A wearer has lost the four fingers of the left hand but kept the palm, thumb and wrist.
We need a wrist-powered partial hand, worn every day, that gives the fingers back.

1. It fits one person. We supply a cast with both wrist axes marked. The palm is 22 mm thick at its front edge, and the forearm about 60 mm thick 125 mm above the wrist. The thumb stays free.
2. The fingers match the sound hand: 78 mm from knuckle to tip, the little finger 71 mm.
3. Bending the wrist back closes the hand, from straight to a fist. The wearer manages 40° back, 30° toward the palm and 7 N m for a moment.
4. Each fingertip holds 0.5 kg for a moment, and the curled fingers carry a 20 N bar. All fingers must take hold of an uneven object.
5. Tilting the wrist sideways spreads the fingers: at least 30° of change between index and little finger. The wrist tilts 25° toward the little finger and 10° toward the thumb.
6. The thumb may press on the side of the index with 30 N.
7. At least two fingers keep a grip while the wrist rests, with room to equip the others later. A flat battery must never trap a grip.
8. Any electrics run on 3.7 V and 3 W at most, and charge from a USB Type-C plug.
9. Everything worn weighs 900 g at most.
10. Use is indoors and dry, but sweaty, with 500 grips a day. Worn parts are changed with hand tools, none more than once a year.
11. We sell two a year. It is a premium product: fit and function come before cost.
12. The maker is a small mechanical workshop with the usual machining, sheet, welding, printing and sewing. Outside suppliers offer castings, mouldings, heat treatment and standard machine elements.

## Design

**What the wrist must deliver**

The straight finger is the hard case. 0.5 kg pulls 4.9 N, and the middle of the fingertip's end lies 73.5 mm from the knuckle. The tendon can pass only about 6.4 mm under the knuckle there, and the opening spring adds some 26 N mm. Each tendon needs (4.9 × 73.5 + 26) / 6.4 = 60 N, so four need 240 N.

The wearer has 7 N m. If one radian of wrist pulls 25 mm of tendon, 240 N asks 6 N m. Of the wearer's 70° I use 57°, from 33° back to 24° toward the palm, which gives 25 mm of pull.

The 20 N bar is milder. Shared by three curled fingers it is 6.7 N each, about 38 mm from the knuckle. The tendon's lever has grown to about 11.5 mm by then, and the opening spring's moment to about 45 N mm, so (255 + 45) / 11.5 = 26 N is enough.

**A tendon that turns tight corners and can be locked**

Wire rope is the obvious tendon. At the usual 20 diameters, a 0.8 mm rope wants 16 mm pulleys, and a finger 16 to 21 mm deep has no room for them under its joint axles. A rope can also slip on a locking wheel. Rigid links don't slip, but they fix the curl, so the finger can't wrap round an object.

Bush chain ANSI 15, with 4.76 mm pitch, bends over 3.8 mm rollers and engages a sprocket positively. It runs from the fingertip along the palm side of the joints, round a 6 mm idler and over a 12-tooth sprocket. The price is that chain dislikes bending sideways. The index and middle chains leave their sprockets up to 15° askew. Chamfered teeth, a flared cheek and three links of easing help, but these two will run rough and wear first.

**Sharing one pull among four fingers**

A rigid yoke stops when the first finger touches. Two stages of balance bars let the others go on. The main bar has 33 mm arms, and each balance bar has 16.8 mm arms and serves two fingers. The main bar carries 120 N at each end, so it is milled from 7075. So are the balance bars, their fork links and two of the splay links: in brass these six pieces would weigh 39 g, in 7075 they weigh 13.

**From wrist to lever**

Pulling the bars straight from the forearm fails twice. They lie 37 mm above the wrist's axis, so 240 N would ask 8.9 N m. Bending back would also slacken them.

Instead a gimbal hinges beside the wrist, on the little-finger side. Its 16 mm horn pushes the 32 mm tail of a lever on the back of the hand, and the lever's 50 mm arm pulls the bars: 16 × 50 / 32 = 25 mm a radian. The push link carries 240 × 50 / 32 = 375 N. The lever's post takes the sum, 615 N, on an 8 mm journal in a greased bronze bush: 615 / (8 × 13.6) = 5.7 MPa on average, and an estimated 20 at the bush's edges, because the push link slopes and acts below the bars. A rod end in the push link sets where in the wrist's range the grip lies.

**Spreading without disturbing the grip**

Each finger stands on a C-shaped base that reaches round the front of the palm and swings on two pivots in line. Three short links join neighbouring bases. Wrist tilt turns a crank through a strut, and a bent brass rod passes this to the little finger. The rod's ball on the crank lies on the wrist's bending axis, so gripping doesn't spread the fingers. The pivot axes fan out, so the links have spherical bearings.

The arms are short. A 30 N pinch 80 mm from the index's pivot puts 30 × 80 / 9 = 267 N in the first link, and 267 × 22.3 / 10.7 = 556 N in the middle one. In these two links the pressed bearings stretch the 1.2 mm rims to at most 210 MPa, and 556 N adds 556 / (2 × 1.2 × 3.5) = 66. Together that is the 276 at which 6061 yields, hence the 7075. The links push the lower pivots opposite ways, so a welded 8 × 2 mm gusset ties these together.

**Holding a grip while the wrist rests**

One lock on the lever would be simplest, but the balance bars would still let one finger open while another closes. So the lock sits on each sprocket's shaft. A 14-tooth ratchet alone would lose up to 25.7°, or 4.1 mm of chain, before it held. A roller clutch inside the wheel removes that loss: the pawl turns the wheel the free way until it seats. The clutch holds 1.1 N m, and 60 N on the 9.2 mm sprocket asks 0.55.

A linear micro servo moves the pawl through a spring. The wearer takes the load back on the wrist before release. With a flat cell, the thumb pushes the pawl out. Middle and ring finger get complete locks. The little finger has its servo and wheel, the index its wheel only.

**A frame that leaves room for the hand**

The frame is 5 mm stainless rod, bent to the cast and welded, with 24.3 mm of height between back and palm rods. Printed nylon at a sixth of the steel's stress would need members of about 9 mm, and the bases would grow with them.

Chain and tip load push each upper pivot toward the elbow with about 95 N. As a simple beam 111 mm long, the arch would see 5.2 N m, or 420 MPa; at its welds 304 yields near 215. Two braces to a 6 mm front cross rod break up that span. The arch is then estimated at 120 MPa, or 145 as a simple beam between its supports; the frame is still to be load-tested.

**A cuff that follows the arm**

The tilt hinge lies about 47 mm beside the forearm's middle, so 26° of tilt moves the cuff 47 × 0.45 = 21 mm along the arm. A size 7 ball guide on the forearm bar allows 26 mm. Because the cuff slides, the hand strap alone holds the frame on, with an estimated 120 N on its hook and loop.

**Making two a year**

Eight finger blocks a year never repay a mould or casting die. Bases, blocks and segments are milled from 6061; pins and bushes are turned; lugs and plates are laser-cut. Idlers, rollers, sprockets and pawls are hardened against the chain's edges and the lock's tooth load. Pivot seats are faced, drilled and tapped after welding, because welding pulls the frame. Chain, springs, clutches, bearings, ball guide and servos are bought.

**Leads, assembly and service**

Three-core servo leads meet in a splice on the back of the hand. One seven-core harness crosses the wrist in a loose loop, tied at both ends, to the board and cell on the cuff.

The frame is welded first and the strap fitted. Each finger is built on the bench, then screwed to its two pivots. Splay links, balance bars, lever, gimbal, cuff and rods follow. Springs and pins change with hand tools.

**Check against the brief**

- Fit: 24.3 mm of height for a 22 mm palm, met. Cuff and thumb room to be tried on the wearer.
- Finger lengths: 78 and 71 mm, met.
- Straight to fist: 57° of the wearer's 70°, met for the wrist; how fully 25 mm of chain closes the fist is to be tested.
- Fingertip load: 6 N m against 7, friction left out; to be tested. Only a seventh of the wrist's moment is left for friction, which must be calculated before release.
- 20 N bar: 26 N a chain against 60, met by calculation for a moment. Carrying on asks 4 × 26 × 0.025 = 2.6 N m of the wrist; how long the wearer can hold that must be measured.
- Uneven objects: the balance bars share the pull; to be tested.
- Spread: about 40° estimated against 30; to be tested.
- Side pinch of 30 N: to be tested. The palm loop is expected to yield from about 40 N, which has to be worked out more closely for the 556 N in the middle link and the thumb's farthest reach.
- Resting grip: two fingers lock. The other two have the pockets and holes for theirs; whether the added pieces clear the thumb and the splay rod is still to be checked in the model. A locked, nearly straight fingertip may still give up to 14 mm, so how well it holds is to be tested. Missed for a stiff object, which could drop out: the end joint, which can fold under the locked chain's pull, needs a stiffer spring; the size has to be worked out, and the fist may close less fully.
- Flat battery: the thumb can push a pawl out once the wrist has taken the load; reach and force are to be tested.
- Power: met by calculation. Three servos at once would take 3 × 0.25 A × 3.7 V = 2.8 W at the cell's nominal voltage, but too much on a full cell, where 4.2 V also raises the current: 2.8 × (4.2 / 3.7)² = 3.6 W. The controller therefore moves no more than two servos at a time, which takes 2.4 W, also once a fourth is fitted. The USB Type-C socket is specified on the board, but only its window in the case is drawn.
- Mass: missed. The groups add up to about 1.01 kg against 900 g, and the steel frame and the four bases, with their knuckle blocks and locks, are about half of it. To lose 110 g, the frame must change to titanium, at 4.5 g/cm³ against 7.9. That takes an estimated 90 g off 210 g of steel, so the bases and knuckle blocks must lose the last 20 g; the saving has to be worked out piece by piece. Titanium bends nearly twice as far and must be shaped hot at the frame's tight corners, and steel journals can't be welded to it, so they need another fastening.
- Life: the knuckle springs are estimated at 300,000 fists, or 600 days. The two askew chains are unproven, and so are the holes of the balance bars, which need grease and wear sooner in aluminium than in brass. To be tested. The chain's maker must also say how far links may bend sideways; if 15° over three links is too much, the clevises must move into line with the sprockets.
- Sweat: the frame is stainless, but the chains and sprocket shafts are not and need oil. The blackened screws must change to stainless, and the steel pins and zinc-plated springs need a protection that isn't chosen yet. The bearings keep the rims of the two 7075 splay links stretched, and sweat can crack this alloy under a lasting pull across the plate's thickness, so these links are milled lying flat in the plate; to be tested.
- Cost: not costed.

The model that follows still has the steel frame, the blackened screws and the present pins, springs, bases, knuckle blocks and end joints. All these pieces hold up its release.

design.py (build123d, millimetres) builds the pieces and their assembly, and ends with product, the parts list, where each made piece names the folder of its shop programs. Its other words: bodies: what moves as one, the first standing still; joins: how the copies of a body hold; joints: a tree, each at 0 in the pose drawn; stops: copies that meet at the end of a range; loops: pins that close a linkage; couples: gears, screws, belts and cables; springs: their two ends; cables: drawn only; order: each copy with the way it comes from, and how far; show: about six seconds of the product at work; stands: false if it is held, hung or bolted down; mounted: what a wall, door or bench holds; carries: the load of its use; yearly: how many are made in a year; spec: the ratings, loads, sizes and flows of such a product; drives: what moves each axis; tools: tool points with their payload. Part 1 of 4:

FILE: design.py
"""Wrist-powered partial hand: four chain-driven fingers, a two-stage whippletree, splay links and finger locks.

The hand is a left one. x points to the elbow, y to the thumb, z out of the back of the hand.
Finger pieces have X toward the fingertip, Y toward the little finger and Z toward the back.
"""

import math
from bisect import bisect
from collections import defaultdict, namedtuple
from functools import cache
from itertools import accumulate, pairwise

from build123d import *


# ---------------------------------------------------------------- screws and fits
CLEAR = {2: 2.2, 2.5: 2.7, 3: 3.2, 4: 4.3}  # clearance holes, ISO 273 fine; screws in tapped holes go in with medium thread locker
RUN = 0.04  # play of a running fit, taken off the shaft
PRESS, SLIP = 0.03, 0.02  # interference of a press fit; play of a hub on a ground shaft
END_PLAY, LEAD_IN = 0.1, 0.3
SLEEVE_D, SLEEVE_BORE, PLATE_T = 4.7, 3.1, 3  # every small pivot turns on a sleeve that its M3 screw clamps
BIG_SLEEVE_D, BIG_SLEEVE_BORE, TILT_SPAN = 7, 4.1, 21  # the same for M4 at the wrist's tilt, which the whole grip tries to tip
TILT_BUSH_D, TILT_BUSH_BORE, TILT_BUSH_L, TILT_FLANGE_D, TILT_FLANGE_T = 9, 7.03, 7, 12, 0.8  # two greased bronze bushes, whose flanges take the thrust: 15 MPa at their edges in the hardest grip
SLEEVE_L, BAR_GAP, BAR_HUB_T = PLATE_T + END_PLAY, TILT_SPAN + END_PLAY, TILT_SPAN - 2 * TILT_FLANGE_T
JOURNAL_D, JOURNAL_TAP = 8, 11.5  # lever and wrist turn on pins that are welded in the frame
MAIN_BUSH_D, MAIN_BUSH_BORE, MAIN_BUSH_L, MAIN_FLANGE_T = 10, 8.03, 13.6, 0.8  # their greased bronze bushes bear 20 MPa at the edges in a full grip
WASHER = {2.5: (2.7, 6, 0.5), 3: (3.2, 7, 0.5), 4: (4.3, 12, 1)}  # ISO 7089, and the wide ISO 7093: bore, outside, thickness
COILED_PIN_D, SPRING_PIN_D, SPRING_PIN_L = 2, 1.5, 12  # ISO 8750 and ISO 8752, drawn as they sit: sprung into drilled holes

# ---------------------------------------------------------------- chain, ANSI 15 (03C)
PITCH, BUSH_D, CHAIN_INSIDE, CHAIN_PIN_D, CHAIN_BORE, CHAIN_PIN_L = 4.7625, 2.48, 2.38, 1.62, 1.68, 6.1
INNER_H, OUTER_H, WAIST, LINK_T, LINK_GAP = 4.3, 3.9, 3, 0.57, 0.16
CHANNEL, EASING_LINKS = 6.6, 3  # the chain's way through block and segments, and the links over which it eases aside behind the sprocket
CHAIN_LINKS = {"Index": 33, "Middle": 33, "Ring": 32, "Little": 31}  # the ring finger's ends in an outer link, whose plates take the clevis's pin
WAY_OUT = (41.5, 5.3, 4)  # the chains leave up to 15 degrees toward the thumb, so that cheek is flared: from this x, to this y, above this z
JOINT_PARTING = (-11, -9), (-7, -6.5), (0, -3.5)  # each chain is drawn as rigid lengths, parted at these points from the three joints
RUN_PARTING = {"Index": (6, 4.5), "Middle": (6, 3.5), "Ring": (6, 3), "Little": (6, 3.5)}  # and so many links from the clevis
RUN_SHARE = 0.5

# ---------------------------------------------------------------- the arch of the knuckles
RING_PIVOT, ARCH_R, ARCH_YAW, ARCH_PITCH = (1.3, -14.2, 84.5), 213, 3.5, 15  # the four splay axes fan out from one centre
Finger = namedtuple("Finger", "roll splay swing side size servo pawl")  # side: +1 if the lock is toward the little finger
FINGERS = {
    "Index": Finger(16.4, -22.5, (-7, 17.5), -1, "long", False, False),
    "Middle": Finger(8, -12.5, (-3, 7.5), 1, "long", True, True),
    "Ring": Finger(0, 4, (-7, 3), -1, "long", True, True),
    "Little": Finger(-8.2, 10, (-13.5, 5), 1, "short", True, False),  # the locks are being fitted: index and little finger are ready for the rest of theirs
}

# ---------------------------------------------------------------- finger base
BASE_H, BASE_W, LUG_R, LUG_T, LOWER_LUG_T, LUG_L, HEAD_SEAT_D = 47, 17, 8, 6, 5, 7, 6.4
BASE_FRONT, BASE_CREST, BASE_CREST_R, BASE_SHOULDER, BASE_WEB, ARM_T, SHELF_Z = 35, 14.5, 21, -14.5, 27, 10, -9
SERVO_X, SERVO_Y, SERVO_FLOOR = (7.9, 28.9), (-1.2, 13.8), -5.5  # the pocket, on the lock's side
SERVO_INSET, SERVO_SCREW_DEPTH, SERVO_PADS = 1.7, 6, (9.6, 5.8)  # inset: of its corner holes
SERVO_RECESS = (16, 7.4, 1.5)  # in the pocket's floor, for the parts under the servo's board
BLOCK_SCREW_Y, BLOCK_SCREW_Z, BLOCK_SCREW_DEPTH = 5.4, -32.5, 7.5
WEB_POCKETS, WEB_POCKET_DEPTH, POCKET_R = ((12, -16, -29.5), (6.4, -16, -35)), 5.8, 3.1  # they lighten the web behind the block, and run on between its screws: width, top and bottom
LINK_PINS = {"Index": [(9, -1), (24, 0)], "Middle": [(24, 0), (8, 10.8)], "Ring": [(-5, -10.8), (24, 0)], "Little": [(11.5, 1), (24, 0)]}  # M3; the outer fingers' second holes are spare
LINK_EAR_R, LINK_PIN_DEPTH = 3.4, 8
SPLAY_EAR, SPLAY_EAR_YAW, SPLAY_EAR_T, SPLAY_EAR_R = (16.5, 22, 1), -25, 3.5, 5  # outer face of the little base's ear
FLANK_HOLE = (23.5, -8.2)  # a small blind hole in the little base's plain side

# ---------------------------------------------------------------- knuckle block and lock
BLOCK_BACK, BLOCK_TOP, BLOCK_BOTTOM, BLOCK_WALL, CHEEK_R, CHEEK_NOSE = 34, 10, -36, 2.3, 11.2, (49.6, -7.5, 5.5)
CHEEK_HOLE, PALM_HOLE, SMALL_HOLE_D, PALM_HOLE_DEPTH = (37.3, 8.2), (40, 5.4), 1.2, 1.5
WAY_OUT_Z, BLOCK_POCKET, BLOCK_POCKET_DEPTH = -12.5, (11, -15, -25), 12  # in its back: the foot of the slot for sprocket and chain, and a pocket that the base covers
SHAFT, IDLER, KNUCKLE, BLOCK_ANCHOR = (40, -2), (44.4, -28.5), (59, -26), (49.8, -18.6)
SHAFT_D, SHAFT_HEAD_D, SHAFT_HEAD_T, SHAFT_SCREW_DEPTH = 4, 10, 0.8, 5.6
SHAFT_HOLE = (2.5, 4)  # the centre hole in its head
BUSH_OD, BUSH_FLANGE_D, BUSH_FLANGE_T, BUSH_PROUD, BUSH_BORE = 6, 8.5, 0.8, 0.2, 4.07  # the bore closes by 0.02 as the bush is pressed in
TEETH, TOOTH_T, TOOTH_TIP_R, TOOTH_CHAMFER, HUB_D = 12, 2.1, 10.2, 0.7, 8.5
SPROCKET_HOLES, SPROCKET_HOLE_D, SPROCKET_HOLE_R = 4, 2.5, 6.2  # they lighten it, under every third tooth
KEEPER_R, KEEPER_ANGLE = 12.7, -15  # a pin 0.35 outside the chain keeps it on the teeth when a locked finger's top run is slack
SPROCKET_R = PITCH / 2 / math.sin(math.pi / TEETH)
IDLER_D, IDLER_PIN_D, IDLER_BORE, IDLER_L = 6, 3, 3.1, CHANNEL - 2 * END_PLAY  # hardened, on a hardened dowel
RATCHET_R, RATCHET_ROOT, RATCHET_TEETH, RATCHET_W, RATCHET_LAND, RATCHET_LIP_D = 9.5, 8, 14, 6, 2, 8.2
CLUTCH_BORE, CLUTCH_D, CLUTCH_L = 8, 12, 5.4  # roller clutch OWC812: it holds 1.1 N m, or 120 N in the chain; 5 N at the tip of a straight finger asks 0.5
PAWL = (49.3, -12.4)  # on the tooth's line of force: hardened and greased, it lifts against the return springs with 0.5 N at the eye; a grip is taken back on the wrist first
PAWL_EYE, PAWL_LIFT, PAWL_NECK, BLADE_T, EYE_D = (44, 11.8), 12, 6, 1, 1  # with the cell flat, the thumb pushes the blade forward
PAWL_HUB_R, PAWL_BORE, PAWL_BACK, PAWL_THROAT = 4.1, 4.8, (44, 0, 11.3), (47.6, -5.9, -2.1)
RAIL_X, RAIL_W, RAIL_TOP, SERVO_BOARD_T = (11.5, 24.8), 4.6, -0.3, 0.8
HORN_X, HORN_EYE, HORN_FOOT, HORN_STROKE, LOCK_STROKE = 22.4, (29.5, 8), 3.2, 7, 5.8  # 5.1 of the stroke bring the pawl in; the rest stretches the spring
HORN_DECK_T, HORN_EYE_R, HORN_THROAT, HORN_CHIN = 1.2, 1.4, (25.8, 5.2, -2.2), (27.2, 3.9, 3)  # its blade reaches forward low, so that it stays ahead of a clevis
LOCK_SPRING_D, LOCK_WIRE, LOCK_COILS = 4.2, 0.45, 26  # close-wound, so that it also pushes; its coils are drawn a hair apart

# ---------------------------------------------------------------- finger segments
FINGER_W, BODY_W, TONGUE_W, FORK_GAP = 15, 13, 10.6, 10.9
JOINT_R, JOINT_FACE, PALM_WALL, SWEEP_R = 6, 6.4, 1.1, 10
FLARE_X, HEEL_PLAY, WINDOW_X, WINDOW_R = 8.2, 0.3, 8, 2.1
# The chain's levers shrink toward the tip as those of a load on the tip do: 8, 4.5 and 3.3 as the finger begins to close. So a finger keeps its shape in a pinch.
Hinge = namedtuple("Hinge", "bend axle screw heel")  # heel: where the palm of the piece in front of it begins
HINGES = Hinge(90, 4.5, 3, (11.5, -14.5)), Hinge(90, 4.5, 3, (10.5, -10.6)), Hinge(60, 3.6, 2.5, (10.5, -11.8))  # knuckle, middle and end joint
ROLLER_D, ROLLER_BORE, ROLLER_PIN_D, ROLLER_PIN_HOLE = 3.8, 2.6, 2.5, 2.48  # the chain rides on hardened rollers, which lie in its waists as it bends round them
ROLLER_RIDE, IDLER_RIDE = (ROLLER_D + INNER_H) / 2 + 0.1, (IDLER_D + INNER_H) / 2 + 0.05  # radii of the chain's pitch line
ANCHOR_SLEEVE_D, ANCHOR_SCREW = 3.6, 2.5  # the first segment's springs hook on a sleeve between two button heads, the others on coiled pins
ANCHOR_DS = COILED_PIN_D, ANCHOR_SLEEVE_D, COILED_PIN_D, COILED_PIN_D  # from the block out
Segment = namedtuple("Segment", "hinge length rollers anchor")  # hinge: the one that it hangs on
SEGMENTS = {
    "long": (Segment(0, 30, [(11.6, -11.4)], (15, 2.8)), Segment(1, 25, [(10.5, -7.4), (18.8, -6.4)], (13.8, 3.5))),
    "short": (Segment(0, 26, [(11.6, -11.4)], (13.6, 2.8)), Segment(1, 22, [(10.2, -7.4), (15.8, -6.4)], (10.8, 3.5))),
}
TIP_L, TIP_R, TIP_AXIS_Z, TIP_NOSE, TIP_CROWN, TIP_END_R = 23, 9, -1, 8, 16, 4.5
TIP_SLOT, TIP_CHAIN, TIP_ANCHOR = 16, (11.1, -5.3), (9, 3)  # in the straight finger the waist of the chain's third link lies under the axle
CURL, STRAIGHT = (76, 58, 13), (0, 0, 0)  # knuckle, middle and end joint as drawn, with about 5 N in the chain
SPRING_D, SPRING_TENSION = 5.6, 3  # outside, and initial tension in N; their music wire is thin enough to bend over the axles
RETURN_SPRINGS = {  # wire and coils, from the knuckle out. In the straight finger each pulls 4 to 5 N: the knuckle closes first, and the stiff last one steadies the tip
    "long": ((0.65, 24), (0.65, 32), (0.7, 17)),  # 27.4, 31.8 and 22.4 inside the hooks there, and 8, 8 and 5 longer at most
    "short": ((0.65, 23), (0.65, 24), (0.7, 17)),  # 26, 26.3 and 22.4
}

# ---------------------------------------------------------------- whippletree and lever
TREE_Z, FORK_TOP, FORK_UNDER = 95, 3.3, -4.7  # middle of the balance bars, and the leaves of a fork from there
FORK_W, FORK_L, FORK_DEPTH, FORK_STEP, FORK_SEAT, FORK_SCOOP, FORK_BEVEL = 8, 18.5, 5.8, 10.5, 0.35, 2.5, 0.9
FORK_SLEEVE_L = FORK_TOP + SLEEVE_L / 2  # it goes in through the upper leaf, after the bar
FORK_TWIST = 13  # the index side's bar leans with the arch of the hand
BALANCE_HALF, BALANCE_SET, MAIN_HALF, MAIN_SET, SPARE_HOLE = 16.8, 1.5, 33, 2, (0.7, 38.2)
CLEVIS_W, CLEVIS_L, CLEVIS_R, CLEVIS_PIN, CLEVIS_SLOT, CLEVIS_GAP, CLEVIS_CHAMFER = 12, 12.3, 4.3, 10, 5.6, 3.9, 1.5
CLEVIS_RELIEF = (5, 3.2)  # under its nose, which runs over a servo's horn as the hand opens
CENTRE_L, CENTRE_W, CENTRE_DEPTH, CENTRE_STEP = 17, 9, 6.4, 10.8
FULCRUM, LEVER_L, LEVER_TAIL, LEVER_ANGLE = (37.5, -34.2), 50, 32, -14.4
LEVER_TOP, LEVER_T, LEVER_NOSE_T, HEAD_SEAT, LEVER_TAP = 105.2, 4.6, 8, 4.8, 9
LEVER_R, LEVER_NOSE_R, LEVER_HUB_R, LEVER_TAIL_R = 7.5, 4.8, 6.2, 4.5
LEVER_HUB_T, LEVER_RIB = HEAD_SEAT + MAIN_BUSH_L - MAIN_FLANGE_T, (-5.7, -8.7, -4.1)  # the rib under the tail is hollow in front, where a clevis passes
LEVER_CREASES, LEVER_SLOPE, LEVER_CHAMFER = ((8.5, -1), (45, 1)), 4, 0.5  # its top falls away beyond each crease
CENTRE_ANGLE, MAIN_ANGLE, FORK_ANGLES, BALANCE_ANGLES = 8, -0.5, (3, 16.5), (2, -9)  # as the whole links of the four chains set them
CLEVIS_ANGLES = {"Index": -8, "Middle": -3, "Ring": 0, "Little": 7}

# ---------------------------------------------------------------- spherical bearings and ball links
SMALL_BALL = (3, 10, 5, 3.5, 7.1)  # MBT3, all steel: bore, outside, ball width, ring width, ball
BIG_BALL = (4, 12, 5, 3, 8)  # GE4E
LINK_EYE_R, LINK_W, SEAT_LIP = 6.2, 7, 0.5  # each ring is pressed in against a lip
ROD_END_D, ROD_END_W, ROD_END_L, ROD_END_BALL = 14, 5.25, 30, (9.5, 7, 4.05)  # rod end M4, ISO 12240-4 K; its ball: outside, width, bore
END_BALL_D, END_BALL_W, END_R, END_W, END_L, END_SHANK, END_THREAD = 7, 7, 5, 4, 19, 6.4, 8  # ball link M4, ball bored 3
BRASS_D, BRASS_BEND = 4, 20

# ---------------------------------------------------------------- socket frame
ROD_D, ROD_BEND, BOSS_D, BOSS_T = 5, 7.5, 7.5, 3.5
FRONT_CROSS_D, FRONT_CROSS_BEND = 6, 9  # it gathers the pull of both braces
SADDLE_AXIS, SADDLE_H, BOSS_SEAT = 3.7, 5.2, (-5.55, 2.9)  # the rods' axes, from the faces of the upper and lower pivot; 25 stay clear between the rods
GUSSET_W, GUSSET_T, GUSSET_BEND_R = 8, 2, 2  # it joins the lower pivots, which the splay links push opposite ways
BACK_Z, BACK_CREST_Y, BACK_SLOPE = 80, 10, 0.25  # the cross rods are level, and fall away toward the thumb
FRONT_CROSS_X, REAR_CROSS_X, SIDE_Y, SIDE_Z, PALM_SIDE_Z = 24, 53, -50, 68, 49
STRAP_PIN, STRAP_HEADING, PALM_PIN = (60, 38.5), -41, (-53, -49)  # the palm pin lies across the strap from the one on the back
STRAP_SWEEP, STRAP_LAP, STRAP_FOLD = 26, 20, 8
CLOSURE_L = 60  # hook and loop under the strap's tail, which lies doubled round the ball of the thumb
STRAP_W, STRAP_T, STRAP_LUG_L, STRAP_LUG_R, STRAP_LUG_T, STRAP_PIN_D, WELD_GAP = 25, 1, 10, 4.5, 4, 4.5, 0.1
BUCKLE_T, BUCKLE_W, BUCKLE_L, BUCKLE_ANGLE, PALM_LUG_ANGLE = 2, 8, 11, -38, 145
BACK_PLATE, BACK_PLATE_T, TAPE_T = [(21.5, 10), (55, 10), (55, 15.5), (41, 30), (47, 35), (38, 45), (21.5, 38)], 0.8, 0.2
POST_D, POST_SPIGOT, POST_PLATE_T, PIN_HEAD_T = 12, 8, 3, 1.5
POST_PLATE_REACH = (14, 7)  # along the front and the rear cross rod, from the post toward the thumb
BRACE_Y = {"Brace": (-23.5, -23), "Thumb brace": (3.5, 6.5)}  # they take the chains' pull off the arch, under the ring clevis and the leads

# ---------------------------------------------------------------- wrist
WRIST_X, WRIST_Z, WRIST_LUG_X, WRIST_LUG_T, WRIST_LUG_R, LUG_WINDOW = 72, 58, 60, 5, 13.5, (22, 6)
WRIST_SET = 24  # as drawn the hand is bent back so far: it is a fist at 33 degrees back, and open at 24 toward the palm
WRIST_RANGE, TILT_RANGE = (-9, 48), (-20, 6)  # + bends the wrist toward the palm; + swings the forearm toward the thumb
STOP_R, STOP_D, STOP_L, STOP_ANGLE, STOP_OVERRUN = 9, 3, 18, -35, 6  # the slot runs on past the fist, so that the fingers end a grip and not the pin
GIMBAL_Y, GIMBAL_W = SIDE_Y - WRIST_LUG_T / 2 - END_PLAY / 2 - MAIN_FLANGE_T, MAIN_BUSH_L - MAIN_FLANGE_T
GIMBAL_R, GIMBAL_UNDER, GIMBAL_WAIST, GIMBAL_TOP, GIMBAL_BACK = 8, 45, 62, 76, 6  # back: the wall behind its fork
HORN_L, HORN_LEAN, HORN_T, HORN_R = 16, 20, 5.4, 4.5  # 25 mm of chain a radian
PUSH_EYE_R, PUSH_EYE_T, PUSH_W, PUSH_H, PUSH_LIP_D, PUSH_THREAD, PUSH_ADJUST = 8, 4, 10, 9, 10, 8.5, 2.5  # half a turn of its rod end shifts the grip by 1.3 degrees of wrist
CRANK_PIVOT, CRANK_EAR, CRANK_END, CRANK_DROP, CRANK_T = (84.5, -58.3), (-12.5, -19), (5, 38), 12, 3
CRANK_KNEE, CRANK_SLOPE, CRANK_BEND_R = 8, 31, 6
CRANK_PIVOT_D, CRANK_RING_D, CRANK_RING_T = 8, 13, 1.5  # the ring of its bronze pivot keeps it from tipping
CRANK_UPPER, CRANK_LOWER, CRANK_SLOT = (-6, 13), (-1, 25), ((15.5, 9.5), (16, 13.5))  # its edges at the two bends, and its slot
EAR_POST_W, EAR_POST_R, EAR_POST_TAP, EAR_POST_YAW = 7, 4.5, 7.5, 6  # it stands square to the wrist at the middle of the crank's swing
EAR_POST_TOE, EAR_POST_PIN, EAR_POST_PIN_DEPTH = 8.5, 5.3, 3.5  # a pin sets that angle
TILT_PIVOT, BAR_Z, BAR_L, BAR_W, BAR_HEAD_R, BAR_FACE, BAR_CHAMFER = (101, GIMBAL_Y - GIMBAL_W / 2), 49.5, 131, 8, 6.2, 6.6, 0.5
BAR_T, BAR_HUB_X, BAR_BLEND_R, BAR_SLOT = 8, 7, 10, (23, 4.4)  # the hub blends into the top of the bar; the slot lightens its tail
TILT_SEAT_D, TILT_SEAT = 8, 1  # spot face for the head of the tilt screw
TILT_SLEEVE_L = BAR_Z + BAR_GAP - GIMBAL_UNDER - TILT_SEAT  # it goes in through the lower leaf, after the bar
STRUT_X, STRUT_DROP, STRUT_POST_D = 58, 20, 8  # the post lets the strut run straight, under the forearm

# ---------------------------------------------------------------- cuff and controller
CUFF_L, CUFF_T, CUFF_R, CUFF_FLAT, CUFF_TOP_L, CUFF_BOTTOM_L, LINER_T = 56, 2, 25, 22, 42, 22, 3
# The tilt's hinge lies beside the wearer's wrist, so the cuff rides on a ball guide along the bar, 21 mm over the whole tilt; the liner takes the 4 degrees that are left each way.
GUIDE_RAIL, GUIDE_PITCH, GUIDE_HOLES, GUIDE_X = (70, 7, 4.8), 15, 5, 93  # miniature ball guide, size 7: its rail, tapped M3, and where its middle lies on the bar
SLIDE_L, SLIDE_W, SLIDE_H, SLIDE_UNDER, SLIDE_SCREWS, SLIDE_TAP = 31, 17, 8, 1.5, (13, 12), 2.5
SLIDE_TRAVEL, SLIDE_WORN = (GUIDE_HOLES - 1) * GUIDE_PITCH - 3 - SLIDE_L, 18  # between the tips of the rail's end screws. Off the arm it lies at its front stop, as drawn; it is strapped on so far back
CUFF_WINDOW, CASE_WINDOW = (22, 54, 6), (36, 22, 4)  # in each bend: width, angle and corner; under the case: length, width and corner
ARM_STRAP_W, ARM_STRAP_LAP, ARM_STRAP_R, PAD_T = 38, 11, 20, 0.8
BOARD_L, BOARD_W, BOARD_T, BOARD_R, BOARD_Z, BOARD_HOLES = 52, 26, 1.6, 2, 6.2, (45, 19)
CASE_L, CASE_W, CASE_H, CASE_WALL, CASE_BOSS_D = 56, 30, 14.2, 1.4, 7
INSERT_KNURL, INSERT_L, INSERT_HOLE, INSERT_DEPTH = 3.5, 4, 3.1, 5.2  # heat-set insert M2.5, and its hole: 0.4 under the knurl
INSERT_D = INSERT_HOLE + 2 * PRESS  # it is drawn at the root of its knurl, which melts into the wall
LID_H = CASE_H - BOARD_Z - BOARD_T  # to the top of its bosses
CELL = (30, 20, 4)  # lithium polymer cell 402030
BUTTONS, BUTTON_HOLE = [(x, 7.5) for x in (-12, -4, 4, 12)], 4.2
SOCKET_X, SOCKET_FRONT, CELL_PADS, CELL_PAD_PITCH, SWITCH = 22.7, 2.7, (17.5, -4), 3.6, (0, -10.6)
USB_X, USB_Z, USB_WINDOW = 23.8, 1.6, (12.8, 6.8)  # the window takes the overmould of a USB Type-C plug, 12.35 x 6.5 at most

# ---------------------------------------------------------------- tape and loose leads on the back of the frame
TAPES = {
    "Front tape": [(23, 37), (22.5, 24), (27, 12), (53, 12), (40, 29.5), (36.5, 32)],
    "Rear tape": [(36, 47), (33.5, 39), (38, 32.5), (43, 28), (55, 33), (50.5, 39.5), (42, 41), (40.5, 48)],
}
SPLICE, SPLICE_L, SPLICE_W, SPLICE_H = (30.5, 27), 16, 12, 2.8
HEADER, HEADER_PITCH, PLUG = Pos(21.5, 59, 80) * Rot(Z=133), 2.54, Pos(47.6, 56.2, 87) * Rot(Z=25)
WIRE_D, HARNESS_D, PLUG_L, PLUG_OUT, HARNESS_NOTCH = 0.8, 2.6, 4.4, 2.2, (10.6, 3.3)
TIE_W, TIE_T, FRAME_TIE_Y, BAR_TIE_X = 2.5, 1, -17, 30  # cable ties hold the harness at both ends of its loop over the wrist

BOTTOM = (Align.CENTER, Align.CENTER, Align.MIN)
TOP = (Align.CENTER, Align.CENTER, Align.MAX)


# ================================================================ sketches and paths
def polar(radius, angle, centre=(0, 0)):
    return centre[0] + radius * math.cos(math.radians(angle)), centre[1] + radius * math.sin(math.radians(angle))


def tangent(a, b):
    """The straight from circle a to circle b, each (x, y, radius). A positive radius is passed anticlockwise."""
    heading = math.degrees(math.atan2(b[1] - a[1], b[0] - a[0]) - math.asin((b[2] - a[2]) / math.dist(a[:2], b[:2])))
    return polar(a[2], heading - 90, a), polar(b[2], heading - 90, b), heading


def turned(before, after, radius):
    """The angle through which a path turns on a circle, with its sign."""
    turn = (after - before + 1) % 360 - 1 if radius > 0 else -((before - after + 1) % 360 - 1)
    return turn if radius else 0


def hull(*circles, plane=Plane.XY):
    """The face inside a band laid anticlockwise round circles (x, y, radius); a negative radius is a hollow, none a corner."""
    circles = [(*c, 0)[:3] for c in circles]
    runs = [tangent(a, b) for a, b in zip(circles, circles[1:] + circles[:1])]
    with BuildSketch(plane) as sketch:
        with BuildLine():
            for circle, before, after in zip(circles, runs[-1:] + runs, runs):
                turn = turned(before[2], after[2], circle[2])
                if abs(turn) > 1e-4:
                    ThreePointArc(before[1], polar(circle[2], before[2] - 90 + turn / 2, circle), after[0])
                Line(after[0], after[1])
        make_face()
    return sketch.sketch


def corners(*points):
    """Circles for hull() that round the corners (x, y, radius) of an anticlockwise polygon."""
    out = []
    for a, b, c in zip(points[-1:] + points, points, points[1:] + points[:1]):
        radius = b[2] if len(b) > 2 else 0
        into, away = (Vector(b[:2]) - Vector(a[:2])).normalized(), (Vector(c[:2]) - Vector(b[:2])).normalized()
        centre = Vector(b[:2]) + (away - into).normalized() * radius / math.cos(math.radians(into.get_angle(away)) / 2)
        out.append((centre.X, centre.Y, math.copysign(radius, into.cross(away).Z)))
    return out


def outline(*points, plane=Plane.XY):
    return hull(*corners(*points), plane=plane)


def band(circles, thickness, plane=Plane.XY):
    """A strip of even thickness whose middle runs round circles, from the first centre to the last."""
    first, last = tangent(*circles[:2])[2], tangent(*circles[-2:])[2]
    edges = [[(*polar(t, first - 90, circles[0]), 0), *[(x, y, r + t) for x, y, r in circles[1:-1]], (*polar(t, last - 90, circles[-1]), 0)] for t in (thickness / 2, -thickness / 2)]
    return hull(*edges[0], *[(x, y, -r) for x, y, r in reversed(edges[1])], plane=plane)


def trace(circles, step=0.05):
    """Close points along an open path that runs round circles, from the first centre to the last."""
    runs, points = [tangent(a, b) for a, b in zip(circles, circles[1:])], []
    for k, (start, end, heading) in enumerate(runs):
        count = math.ceil(math.dist(start, end) / step)
        points += [(start[0] + (end[0] - start[0]) * i / count, start[1] + (end[1] - start[1]) * i / count) for i in range(count)]
        if k + 1 < len(runs):
            circle = circles[k + 1]
            turn = turned(heading, runs[k + 1][2], circle[2])
            count = math.ceil(abs(math.radians(turn) * circle[2]) / step)
            points += [polar(circle[2], heading - 90 + turn * i / count, circle) for i in range(count)]
    return points + [runs[-1][1]]


def side(y=0):
    """The plane in which side views are drawn: x along X, y along Z, at that Y."""
    return Plane.XZ.offset(-y)


def xz(point, y=0):
    return Vector(point[0], y, point[1])


def spot(place, x=0, y=0, z=0):
    return (place * Pos(x, y, z)).position


def way(place, x=0, y=0, z=0):
    return spot(place, x, y, z) - place.position


def facing(point, direction):
    """A place whose Z points that way."""
    return Plane(point, z_dir=direction).location


def heading_from(point, along, axis):
    """A place with X along a link, and Z as near its stud's axis as that allows."""
    along = along.normalized()
    return Plane(point, x_dir=along, z_dir=axis - along * axis.dot(along)).location


def across(point, y=0, toward=1):
    """A place at a point of the side view, with Z along +Y or -Y."""
    return Pos(xz(point, y)) * Rot(X=-90 * toward)


def drilled(place, diameter, depth, point=True):
    """A hole that goes down the -Z of a place, with the drill's point."""
    tip = diameter * 0.3 * point
    with BuildPart() as hole:
        with BuildSketch(Plane.XZ):
            Polygon((0, 0), (0, -depth - tip), (diameter / 2, -depth), (diameter / 2, 0), align=None)
        revolve(axis=Axis.Z)
    return place * hole.part


def turned_part(*points):
    """A solid of revolution about Z from its half section (radius, z)."""
    with BuildPart() as part:
        with BuildSketch(Plane.XZ):
            Polygon(*points, align=None)
        revolve(axis=Axis.Z)
    return part.part


def tube(outside, bore, length, chamfer=0.2):
    r = outside / 2
    return turned_part((bore / 2, 0), (r - chamfer, 0), (r, chamfer), (r, length - chamfer), (r - chamfer, length), (bore / 2, length))


def bearing_seat(outside, depth, bore, length):
    """The room for a pressed ring, down from the origin: a lead-in, the seat, and the hole in the lip that it stops on."""
    r = (outside - PRESS) / 2
    return turned_part((0, 0), (0, -length), (bore / 2, -length), (bore / 2, -depth), (r, -depth), (r, -LEAD_IN), (r + LEAD_IN, 0))


def flanged_bush(seat, bore, length, flange, flange_t):
    r = seat / 2
    return turned_part((bore / 2, 0), (flange / 2, 0), (flange / 2, flange_t), (r, flange_t), (r, length - LEAD_IN), (r - LEAD_IN, length), (bore / 2, length))


def bent_rod(points, diameter=ROD_D, radius=ROD_BEND):
    """A rod through corner points, with its first end at the origin."""
    points = [Vector(p) - Vector(points[0]) for p in points]
    with BuildPart() as rod:
        with BuildLine():
            FilletPolyline(*points, radius=radius) if len(points) > 2 else Line(*points)
        with BuildSketch(Plane(points[0], z_dir=points[1])):
            Circle(diameter / 2)
        sweep()
    return rod.part


# ================================================================ layout: fingers
ARCH = Pos(RING_PIVOT) * Rot(Z=180 + ARCH_YAW) * Rot(Y=-ARCH_PITCH) * Pos(Z=-ARCH_R)
PIVOTS = {name: ARCH * Rot(X=f.roll) * Pos(Z=ARCH_R) for name, f in FINGERS.items()}
BASES = {name: PIVOTS[name] * Rot(Z=f.splay) for name, f in FINGERS.items()}
LOCK_Y = FINGER_W / 2 + END_PLAY / 2 + PLATE_T - BLADE_T / 2  # plane of the pawl's blade, its spring and the servo's horn
RATCHET_Y = FINGER_W / 2 + BUSH_PROUD + END_PLAY / 2
RACE_L = RATCHET_W + END_PLAY / 2  # the step of the shaft that the clutch runs on
SHAFT_PIN_Z = RATCHET_Y + RACE_L  # from the shaft's head to the middle of the block
SHAFT_L = SHAFT_PIN_Z + RATCHET_Y
BUSH_L = (FINGER_W - CHANNEL) / 2 + BUSH_PROUD
KEEPER = polar(KEEPER_R, KEEPER_ANGLE, SHAFT)
SPROCKET_HOLE_PLACES = [polar(SPROCKET_HOLE_R, 360 * (k + 0.5) / SPROCKET_HOLES) for k in range(SPROCKET_HOLES)]


def segment_places(size, curl=CURL):
    """First segment, middle segment and tip, seen from the base."""
    first, middle = SEGMENTS[size]
    a = Pos(xz(KNUCKLE)) * Rot(Y=curl[0])
    b = a * Pos(X=first.length) * Rot(Y=curl[1])
    return a, b, b * Pos(X=middle.length) * Rot(Y=curl[2])


def servo_screws(name):
    """Two corners of the servo's board, across a diagonal."""
    xs = SERVO_X[0] + SERVO_INSET, SERVO_X[1] - SERVO_INSET
    ys = [FINGERS[name].side * y for y in (SERVO_Y[0] + SERVO_INSET, SERVO_Y[1] - SERVO_INSET)]
    return list(zip(xs, ys[::-1] if name == "Little" else ys))


SPLAY_STUD = Pos(SPLAY_EAR) * Rot(Z=SPLAY_EAR_YAW) * Rot(X=-90)  # on the little base; Z out of the ear

# ================================================================ layout: whippletree
LEVER = Pos(*FULCRUM, LEVER_TOP) * Rot(Z=LEVER_ANGLE)  # Y toward the output pin, top face at 0
MAIN_Z = TREE_Z + FORK_SEAT + END_PLAY / 2  # underside of the main bar
LEVER_PIN = spot(LEVER, y=LEVER_L)
CENTRE = Pos(LEVER_PIN.X, LEVER_PIN.Y, MAIN_Z + PLATE_T / 2) * Rot(Z=CENTRE_ANGLE) * Pos(X=-CENTRE_L)
CENTRE_SEAT = LEVER_TOP - LEVER_NOSE_T - END_PLAY / 2 - CENTRE.position.Z
MAIN = Pos(spot(CENTRE, z=-PLATE_T / 2)) * Rot(Z=MAIN_ANGLE)
FORK_SEATS = [MAIN * Pos(MAIN_SET, y, -END_PLAY / 2) * Rot(Z=a) for y, a in zip((MAIN_HALF, -MAIN_HALF), FORK_ANGLES)]
FORKS = [seat * Rot(X=-twist) * Pos(-FORK_L, 0, -FORK_SEAT) for seat, twist in zip(FORK_SEATS, (FORK_TWIST, 0))]
BALANCES = [fork * Rot(Z=a) for fork, a in zip(FORKS, BALANCE_ANGLES)]
CLEVISES = {
    name: BALANCES[k // 2] * Pos(BALANCE_SET, BALANCE_HALF * (-1) ** k) * Rot(Z=180 + CLEVIS_ANGLES[name])
    for k, name in enumerate(FINGERS)
}


# ================================================================ layout: chains and springs
def chain_line(size, curl=CURL):
    """The chain's pitch line in the side view of a finger, from the tip's pin back to the top of the sprocket and on."""
    places = segment_places(size, curl)
    anchor = spot(places[2], *xz(TIP_CHAIN))
    guides = [spot(p, *xz(at)) for p, s in zip(places, SEGMENTS[size]) for at in s.rollers][::-1]
    guides = guides[:1] if curl == STRAIGHT else guides  # in the straight finger it lifts off all but the last roller
    circles = [(g.X, g.Z, ROLLER_RIDE) for g in guides] + [(*IDLER, -IDLER_RIDE), (*SHAFT, SPROCKET_R)]
    return trace([(anchor.X, anchor.Z, 0), *circles, (BLOCK_BACK - 2 * PITCH, SHAFT[1] + SPROCKET_R, 0)], 0.01)


@cache
def chain_pins(size):
    """Pins a pitch apart along that line, up to the last one that lies on the sprocket."""
    line = chain_line(size)
    pins = [line[0]]
    for point in line:
        if math.dist(point, pins[-1]) >= PITCH:
            pins.append(point)
    return [p for p in pins if p[0] > SHAFT[0] - PITCH / 2 or p[1] < SHAFT[1]]


def top_run(name, start):
    """Pins and their axes from the sprocket to the clevis, seen from the base. The run eases off the chamfered teeth, and goes on straight."""
    clevis = BASES[name].inverse() * CLEVISES[name]
    a, b = xz(start), spot(clevis, CLEVIS_PIN + PITCH)
    count, pins = CHAIN_LINKS[name] - len(chain_pins(FINGERS[name].size)), []
    aside = [0, *accumulate(min(1, k / EASING_LINKS) for k in range(1, count + 1))]
    ahead = [0, *accumulate(math.sqrt(PITCH**2 - (b.Y * (v - u) / aside[-1]) ** 2) for u, v in zip(aside, aside[1:]))]
    for k in range(count + 1):
        point, twist = a + (b - a) * ahead[k] / ahead[-1], aside[k] / aside[-1]
        pins.append((Vector(point.X, b.Y * twist, point.Z), (Vector(0, 1, 0) * (1 - twist) + way(clevis, y=1) * twist).normalized()))
    return pins + [(spot(clevis, CLEVIS_PIN), way(clevis, y=1))]


@cache
def take_up(size):
    """The chain that a finger gives back between straight and the pose as drawn."""
    lengths = [sum(map(math.dist, line, line[1:])) for line in (chain_line(size, STRAIGHT), chain_line(size))]
    return lengths[0] - lengths[1]


def end_link_angle(size, curl):
    """The chain's last link against the fingertip."""
    pin = spot(segment_places(size, curl)[2].inverse(), *xz(chain_line(size, curl)[1]))
    return math.degrees(math.atan2(pin.Z - TIP_CHAIN[1], TIP_CHAIN[0] - pin.X))


def spring_anchors(size):
    """The four pins that the return springs hook on, seen from the base."""
    places = segment_places(size)
    return [xz(BLOCK_ANCHOR), *[spot(p, *xz(s.anchor)) for p, s in zip(places, SEGMENTS[size])], spot(places[2], *xz(TIP_ANCHOR))]


# ================================================================ layout: frame
def on_back(x, y):
    return Vector(x, y, BACK_Z - BACK_SLOPE * max(0, y - BACK_CREST_Y))


def arch_corners(x, depth, overhang):
    """A rod that passes square under each splay axis, from the thumb side over."""
    rolls = [f.roll for f in FINGERS.values()]
    knees = [spot(ARCH * Rot(X=(a + b) / 2), x, 0, (ARCH_R - depth) / math.cos(math.radians(a - b) / 2)) for a, b in zip(rolls, rolls[1:])]
    return [spot(PIVOTS["Index"], x, -overhang[0], -depth), *knees, spot(PIVOTS["Little"], x, overhang[1], -depth)]


def butt(start, target, along, own=ROD_D, other=ROD_D):
    """Where a rod that comes from start ends against another, whose axis runs through target; own and other are their diameters."""
    # its end is drawn square; the weld fills the wedge
    heading = (target - start).normalized()
    cosine = abs(heading.dot(along.normalized()))
    return target - heading * ((other + own * cosine) / 2 / math.sqrt(1 - cosine**2))


def at_x(a, b, x):
    return a + (b - a) * ((x - a.X) / (b.X - a.X))


def at_y(a, b, y):
    return a + (b - a) * ((y - a.Y) / (b.Y - a.Y))


STRAP_AXIS = (on_back(*polar(1, STRAP_HEADING, STRAP_PIN)) - on_back(*STRAP_PIN)).normalized()
BACK_NORMAL = Vector(0, BACK_SLOPE, 1).normalized()
STRAP = Plane(on_back(*STRAP_PIN), x_dir=BACK_NORMAL.cross(STRAP_AXIS), z_dir=STRAP_AXIS).location  # X away from the frame, Y up
BACK_LUG_Z = STRAP_W / 2 + 0.5 + STRAP_LUG_T / 2
PALM_LUG_Z, STRAP_PIN_L = BACK_LUG_Z + BUCKLE_T, 2 * BACK_LUG_Z + STRAP_LUG_T
PALM_ROD = polar(STRAP_LUG_L, PALM_LUG_ANGLE, PALM_PIN)
STRAP_LOOP_R, STRAP_TURN_R = [(pin + STRAP_T) / 2 + 0.05 for pin in (STRAP_PIN_D, 4)]
STRAP_SEAM = STRAP * Pos(STRAP_LOOP_R + STRAP_T / 2, -(STRAP_LAP + STRAP_FOLD) / 2) * Rot(Y=90)
THUMB_BALL = (STRAP_LOOP_R - STRAP_SWEEP, PALM_PIN[1] + STRAP_TURN_R + STRAP_SWEEP)  # the centre of the strap's sweep

BACK_ARCH = arch_corners(0, LUG_T + END_PLAY / 2 + SADDLE_AXIS, (13.5, 12.5))
UPPER_PIVOT, LOWER_PIVOT = Pos(Z=-LUG_T - END_PLAY / 2), Pos(Z=LOWER_LUG_T + END_PLAY / 2 - BASE_H)  # their faces are milled and tapped after welding
PALM_ARCH = arch_corners(BOSS_SEAT[0], BASE_H - LOWER_LUG_T - END_PLAY / 2 - BOSS_SEAT[1], (11, 13))
GUSSET_X, GUSSET_R = BOSS_SEAT[0] + ROD_D / 2, ARCH_R + LOWER_PIVOT.position.Z + BOSS_T - GUSSET_T / 2  # its edge lies on the palm loop, and its top is level with the bosses
THUMB_KNEE = spot(STRAP, -STRAP_LUG_L, 0, -BACK_LUG_Z - 5.5)
BACK_ROD = [
    spot(STRAP, -STRAP_LUG_L, 0, BACK_LUG_Z + 3),
    THUMB_KNEE,
    on_back(14, 52),
    *BACK_ARCH,
    Vector(16, SIDE_Y, SIDE_Z),
    Vector(WRIST_LUG_X, SIDE_Y, SIDE_Z),
]
RISER_TOP = at_x(BACK_ROD[2], BACK_ROD[3], 2)
RISER_KNEE = RISER_TOP + Vector(3, -1, -11)
PALM_LOOP = [butt(RISER_KNEE, RISER_TOP, BACK_ROD[3] - BACK_ROD[2]), RISER_KNEE, *PALM_ARCH, Vector(26, SIDE_Y, PALM_SIDE_Z), Vector(WRIST_LUG_X, SIDE_Y, PALM_SIDE_Z)]


def saddle_faces():
    """Seen from the start of the back rod."""
    return [Pos(-BACK_ROD[0]) * pivot * UPPER_PIVOT for pivot in PIVOTS.values()]


def cross_rod(thumb_end, along, x, diameter=ROD_D):
    """The tops of both lie level, under the plates."""
    drop, up = (diameter - ROD_D) / 2, Vector(0, 0, 1)
    crest = on_back(x, BACK_CREST_Y) - (up + BACK_NORMAL) * drop / (1 + BACK_NORMAL.Z)
    return [butt(crest, thumb_end - BACK_NORMAL * drop, along, diameter), crest, on_back(x, SIDE_Y + WRIST_LUG_T / 2) - up * drop]


def brace_ends(name):
    """From the arch to the front cross rod."""
    y, arch = BRACE_Y[name], BACK_ARCH[2:4] if BRACE_Y[name][0] < BACK_ARCH[2].Y else BACK_ARCH[1:3]
    aims = at_y(*arch, y[0]), at_y(*FRONT_CROSS[1:], y[1])
    return butt(*aims[::-1], arch[1] - arch[0]), butt(*aims, Vector(0, 1, 0), other=FRONT_CROSS_D)


def brace_length(name):
    a, b = brace_ends(name)
    return (b - a).length


FRONT_CROSS = cross_rod(at_x(BACK_ROD[1], BACK_ROD[2], FRONT_CROSS_X + 2), BACK_ROD[2] - BACK_ROD[1], FRONT_CROSS_X, FRONT_CROSS_D)
REAR_CROSS = cross_rod(spot(STRAP, -STRAP_LUG_L, 0, BACK_LUG_Z), STRAP_AXIS, REAR_CROSS_X)
PALM_START = PALM_ARCH[0] + (PALM_ARCH[1] - PALM_ARCH[0]) * 0.4
PALM_KNEES = [PALM_START + Vector(11, -10, -2), *[spot(STRAP, *PALM_ROD, z * (PALM_LUG_Z + 6)) for z in (-1, 1)]]
PALM_CROSS = [
    butt(PALM_KNEES[0], PALM_START, PALM_ARCH[1] - PALM_ARCH[0]),
    *PALM_KNEES,
    butt(PALM_KNEES[-1], Vector(PALM_KNEES[-1].X, SIDE_Y, PALM_SIDE_Z), Vector(1, 0, 0)),
]
BACK_FACE = Plane(on_back(0, BACK_CREST_Y) + BACK_NORMAL * ROD_D / 2, x_dir=(1, 0, 0), z_dir=BACK_NORMAL).location * Pos(Y=-BACK_CREST_Y)
POST_PLATE_Z = BACK_Z + ROD_D / 2
POST_H = LEVER_TOP - HEAD_SEAT - MAIN_BUSH_L - END_PLAY / 2 - POST_PLATE_Z - POST_PLATE_T  # the collar that the bush stands on
JOURNAL_L = MAIN_BUSH_L + END_PLAY

# ================================================================ layout: wrist and rods
WRIST = Pos(WRIST_X, 0, WRIST_Z) * Rot(Y=-WRIST_SET) * Pos(-WRIST_X, 0, -WRIST_Z)
GIMBAL = WRIST * Pos(WRIST_X, GIMBAL_Y, WRIST_Z)
HORN = polar(HORN_L, 90 - HORN_LEAN)
HORN_STUD = GIMBAL * across(HORN, -HORN_T, -1)
TAIL_STUD = LEVER * Pos(0, -LEVER_TAIL, -LEVER_HUB_T) * Rot(X=180)
PUSH_FRONT = spot(TAIL_STUD, z=BIG_BALL[2] / 2)
PUSH_WAY = spot(HORN_STUD, z=ROD_END_BALL[1] / 2) - PUSH_FRONT
PUSH = Pos(PUSH_FRONT) * Rot(Z=math.degrees(math.atan2(PUSH_WAY.Y, PUSH_WAY.X)))
PUSH_SLOPE = math.degrees(math.asin(-PUSH_WAY.Z / PUSH_WAY.length))
PUSH_L = PUSH_WAY.length - ROD_END_L + PUSH_THREAD  # from its eye to the face that the lock nut bears on
PUSH_FACE = Rot(Y=PUSH_SLOPE) * Pos(X=PUSH_L) * Rot(Y=90)
CRANK_RAMP = (CRANK_DROP - (2 * CRANK_BEND_R + CRANK_T) * (1 - math.cos(math.radians(CRANK_SLOPE)))) / math.sin(math.radians(CRANK_SLOPE))
CRANK = WRIST * Pos(*CRANK_PIVOT, GIMBAL_UNDER - END_PLAY / 2 - CRANK_T)
EAR_POST = CRANK * Pos(*CRANK_EAR, CRANK_T) * Rot(Z=EAR_POST_YAW)
EAR_POST_H = WRIST_Z - GIMBAL_UNDER + END_PLAY / 2  # puts the splay rod's ball on the wrist's axis, so that gripping doesn't splay
BAR = WRIST * Pos(*TILT_PIVOT, BAR_Z + END_PLAY / 2 + TILT_FLANGE_T)
GUIDE = BAR * across((GUIDE_X, BAR_T / 2), BAR_W / 2)  # on the bar's inner flank, with Z toward the arm
GUIDE_SCREWS = [GUIDE_X + x * (GUIDE_HOLES - 1) * GUIDE_PITCH / 2 for x in (-1, 0, 1)]
BAR_SLOT_X = sum(GUIDE_SCREWS[1:]) / 2
SLIDE = GUIDE * Pos(X=-SLIDE_TRAVEL / 2)
CUFF = BAR * Pos(GUIDE_X - (SLIDE_TRAVEL + CUFF_L) / 2, BAR_W / 2 + SLIDE_H, BAR_T / 2)
CUFF_SCREWS = [((CUFF_L + x * SLIDE_SCREWS[0]) / 2, z * SLIDE_SCREWS[1] / 2) for x in (1, -1) for z in (1, -1)]
CUFF_BEND_Y, CUFF_HALF = CUFF_T / 2 + CUFF_R, CUFF_FLAT / 2 + CUFF_R  # where its legs begin, and their height from the middle
CASE = CUFF * Pos(CUFF_L / 2, CUFF_BEND_Y + CASE_W / 2 - 1, CUFF_HALF + CUFF_T / 2)
CASE_SCREWS = [(x * BOARD_HOLES[0] / 2, y * BOARD_HOLES[1] / 2) for x in (1, -1) for y in (1, -1)]
HARNESS_PLUG = CASE * Pos(-SOCKET_X - SOCKET_FRONT - PLUG_OUT / 2, 0, BOARD_Z + BOARD_T + 1.5)  # only what stands out of the socket is drawn
FRAME_TIE = Pos(REAR_CROSS_X, FRAME_TIE_Y, BACK_Z) * Rot(X=90)  # Y toward the harness, Z along it
BAR_TIE = BAR * Pos(BAR_TIE_X, 0, BAR_T / 2) * Rot(Z=90) * Rot(X=90)
ARM_STRAP_SCREW = (CUFF_L / 2, CUFF_BEND_Y + CUFF_TOP_L - ARM_STRAP_LAP / 2)

# Each rod has a ball link on a stud at either end, and corner points between them.
STUDS = {
    "Splay rod": (EAR_POST * across((0, EAR_POST_H), -EAR_POST_W / 2, -1), BASES["Little"] * SPLAY_STUD),
    "Strut": (BAR * Pos(STRUT_X, 0, -STRUT_DROP) * Rot(X=180), CRANK * Pos(*CRANK_END, -CRANK_DROP) * Rot(X=180)),
}
BALLS = {rod: [spot(stud, z=END_BALL_W / 2) for stud in studs] for rod, studs in STUDS.items()}
KNEES = {"Splay rod": [BALLS["Splay rod"][0] + Vector(-27, -1.5, 8), BALLS["Splay rod"][1] + Vector(26, -11, -6)], "Strut": []}


def rod_headings(rod):
    """From each ball into the rod."""
    line = [BALLS[rod][0], *KNEES[rod], BALLS[rod][1]]
    return (line[1] - line[0]).normalized(), (line[-2] - line[-1]).normalized()


def rod_points(rod):
    ends = [ball + heading * (END_L - END_THREAD) for ball, heading in zip(BALLS[rod], rod_headings(rod))]
    return [ends[0], *KNEES[rod], ends[1]]


SPLAY_LINKS = {"Index link": (("Middle", 0), ("Index", 0)), "Middle link": (("Ring", 0), ("Middle", 1)), "Ring link": (("Little", 0), ("Ring", 1))}


def link_studs(link):
    return [BASES[name] * Pos(*LINK_PINS[name][k], -BASE_H) * Rot(X=180) for name, k in SPLAY_LINKS[link]]


def link_balls(link):
    return [spot(stud, z=SMALL_BALL[2] / 2) for stud in link_studs(link)]


def link_length(link):
    a, b = link_balls(link)
    return (b - a).length


# ================================================================ finger pieces
def pocket_face(x, width, top, bottom):
    """The outline of a pocket in a face that looks along the finger."""
    with BuildSketch(Plane.YZ.offset(x)) as sketch:
        with Locations((0, (top + bottom) / 2)):
            RectangleRounded(width, top - bottom, POCKET_R)
    return sketch.sketch


def make_base(name):
    """A C that reaches round the end of the hand and swings on two pivots in line."""
    hand = FINGERS[name].side
    inside = corners((-LUG_R, -LUG_T), (LUG_L, -LUG_T, 4.2), (LUG_L + 4, -ARM_T, 2), (BASE_WEB, -ARM_T, 10), (BASE_WEB, LOWER_LUG_T - BASE_H, 6), (-LUG_R, LOWER_LUG_T - BASE_H))
    profile = hull((-LUG_R, -BASE_H), (BASE_FRONT - 8, 8 - BASE_H, 8), (BASE_FRONT, BASE_SHOULDER), (BASE_CREST, -BASE_CREST_R, BASE_CREST_R), (-LUG_R, 0), *inside, plane=side())
    plan = hull((0, 0, LUG_R), (LUG_L, -BASE_W / 2), (BASE_FRONT, -BASE_W / 2), (BASE_FRONT, BASE_W / 2), (LUG_L, BASE_W / 2))
    pocket = (sum(SERVO_X) / 2, hand * sum(SERVO_Y) / 2)
    with BuildPart() as base:
        extrude(profile, BASE_W / 2, both=True)
        extrude(plan, BASE_H, dir=(0, 0, -1), mode=Mode.INTERSECT)
        with BuildSketch(Plane.XY.offset(SHELF_Z)):  # shelf for the servo
            with Locations((pocket[0], hand * (SERVO_Y[1] + BASE_W / 2 - 1) / 2)):
                Rectangle(SERVO_X[1] - SERVO_X[0], SERVO_Y[1] - BASE_W / 2 + 1)
        extrude(amount=SERVO_FLOOR - SHELF_Z)
        if name == "Little":  # the shelf runs on to the ear for the splay rod
            ear, edge = [tuple(spot(SPLAY_STUD, x))[:2] for x in (SPLAY_EAR_R, -SPLAY_EAR_R)], SERVO_Y[1]
            front = ear[0][0] - (ear[0][1] - edge) * math.tan(math.radians(-SPLAY_EAR_YAW))
            bridge = outline((SERVO_X[1], edge - 1), (SERVO_X[1], edge), (front, edge, 2.1), *ear, (SERVO_X[0], edge + 1.6), (SERVO_X[0], edge - 1), plane=Plane.XY.offset(SHELF_Z))
            extrude(bridge, SERVO_FLOOR - SHELF_Z, dir=(0, 0, 1))
        extrude(profile, BASE_H, both=True, mode=Mode.INTERSECT)
        with BuildSketch(Plane.XY.offset(SERVO_FLOOR)):  # the servo's pocket runs out at the front and the side
            with Locations((pocket[0] + 2, pocket[1] + hand * 2)):
                RectangleRounded(SERVO_X[1] - SERVO_X[0] + 4, SERVO_Y[1] - SERVO_Y[0] + 4, 1.6)
        extrude(amount=-SERVO_FLOOR, mode=Mode.SUBTRACT)
        with BuildSketch(Plane.XY.offset(SERVO_FLOOR)):
            with Locations(pocket):
                RectangleRounded(*SERVO_RECESS[:2], 1.6)
        extrude(amount=-SERVO_RECESS[2], mode=Mode.SUBTRACT)
        for x, y in LINK_PINS[name]:
            if abs(y) > BASE_W / 2:  # ear for the link between the two middle fingers
                extrude(hull((x, y, LINK_EAR_R), (max(x - 3, 0), math.copysign(2, y), 5.5), plane=Plane.XY.offset(-BASE_H)), LOWER_LUG_T, dir=(0, 0, 1))
        if name == "Little":
            foot = SPLAY_EAR[2] - SHELF_Z
            extrude(hull((0, 0, SPLAY_EAR_R), (SPLAY_EAR_R, foot), (-SPLAY_EAR_R, foot), plane=Plane(SPLAY_STUD)), SPLAY_EAR_T, dir=way(SPLAY_STUD, z=-1))
            add(drilled(SPLAY_STUD, 3, SPLAY_EAR_T, False), mode=Mode.SUBTRACT)
            add(drilled(across(FLANK_HOLE, -BASE_W / 2, -1), SMALL_HOLE_D, PALM_HOLE_DEPTH), mode=Mode.SUBTRACT)
        with Locations((BASE_FRONT, 0, -BASE_H / 2)):  # the knuckle block sits in this groove
            Box(2 * (BASE_FRONT - BLOCK_BACK), FINGER_W + END_PLAY, BASE_H, mode=Mode.SUBTRACT)
        for sizes in WEB_POCKETS:
            extrude(pocket_face(BLOCK_BACK, *sizes), -WEB_POCKET_DEPTH, mode=Mode.SUBTRACT)
        for place, lug in ((Pos(), LUG_T), (Pos(Z=-BASE_H) * Rot(X=180), LOWER_LUG_T)):
            with Locations(place):
                CounterBoreHole(SLEEVE_D / 2, HEAD_SEAT_D / 2, lug - PLATE_T, lug)
        for y in (BLOCK_SCREW_Y, -BLOCK_SCREW_Y):
            add(drilled(facing((BASE_FRONT, y, BLOCK_SCREW_Z), (1, 0, 0)), CLEAR[2.5], BASE_FRONT - BASE_WEB, False), mode=Mode.SUBTRACT)
        for x, y in LINK_PINS[name]:
            add(drilled(Pos(x, y, -BASE_H) * Rot(X=180), 3, LINK_PIN_DEPTH, False), mode=Mode.SUBTRACT)
        for x, y in servo_screws(name):
            add(drilled(Pos(x, y, SERVO_FLOOR), 1.6, SERVO_SCREW_DEPTH, False), mode=Mode.SUBTRACT)
    return base.part


def tongue(x, z, hinge, bottom):
    """Side outline of a joint's tongue, from the palm round to the back. Its two flats are the joint's stops."""
    bend, notch = hinge.bend, x + hinge.heel[1] - HEEL_PLAY
    stop = lambda back: (x + JOINT_FACE * math.cos(math.radians(bend)) - back * math.sin(math.radians(bend)), z - JOINT_FACE * math.sin(math.radians(bend)) - back * math.cos(math.radians(bend)))
    if bend == 90:
        palm = [(notch, bottom), (notch + WINDOW_R, z - JOINT_FACE - WINDOW_R, -WINDOW_R)]
    else:
        palm = [stop((z - JOINT_FACE * math.sin(math.radians(bend)) - bottom) / math.cos(math.radians(bend)))]
    return [*palm, stop(2.5), (x, z, JOINT_R + 0.2), (x + JOINT_FACE, z + 2.5), (x + JOINT_FACE - 2, z + JOINT_R - 2, 2)]
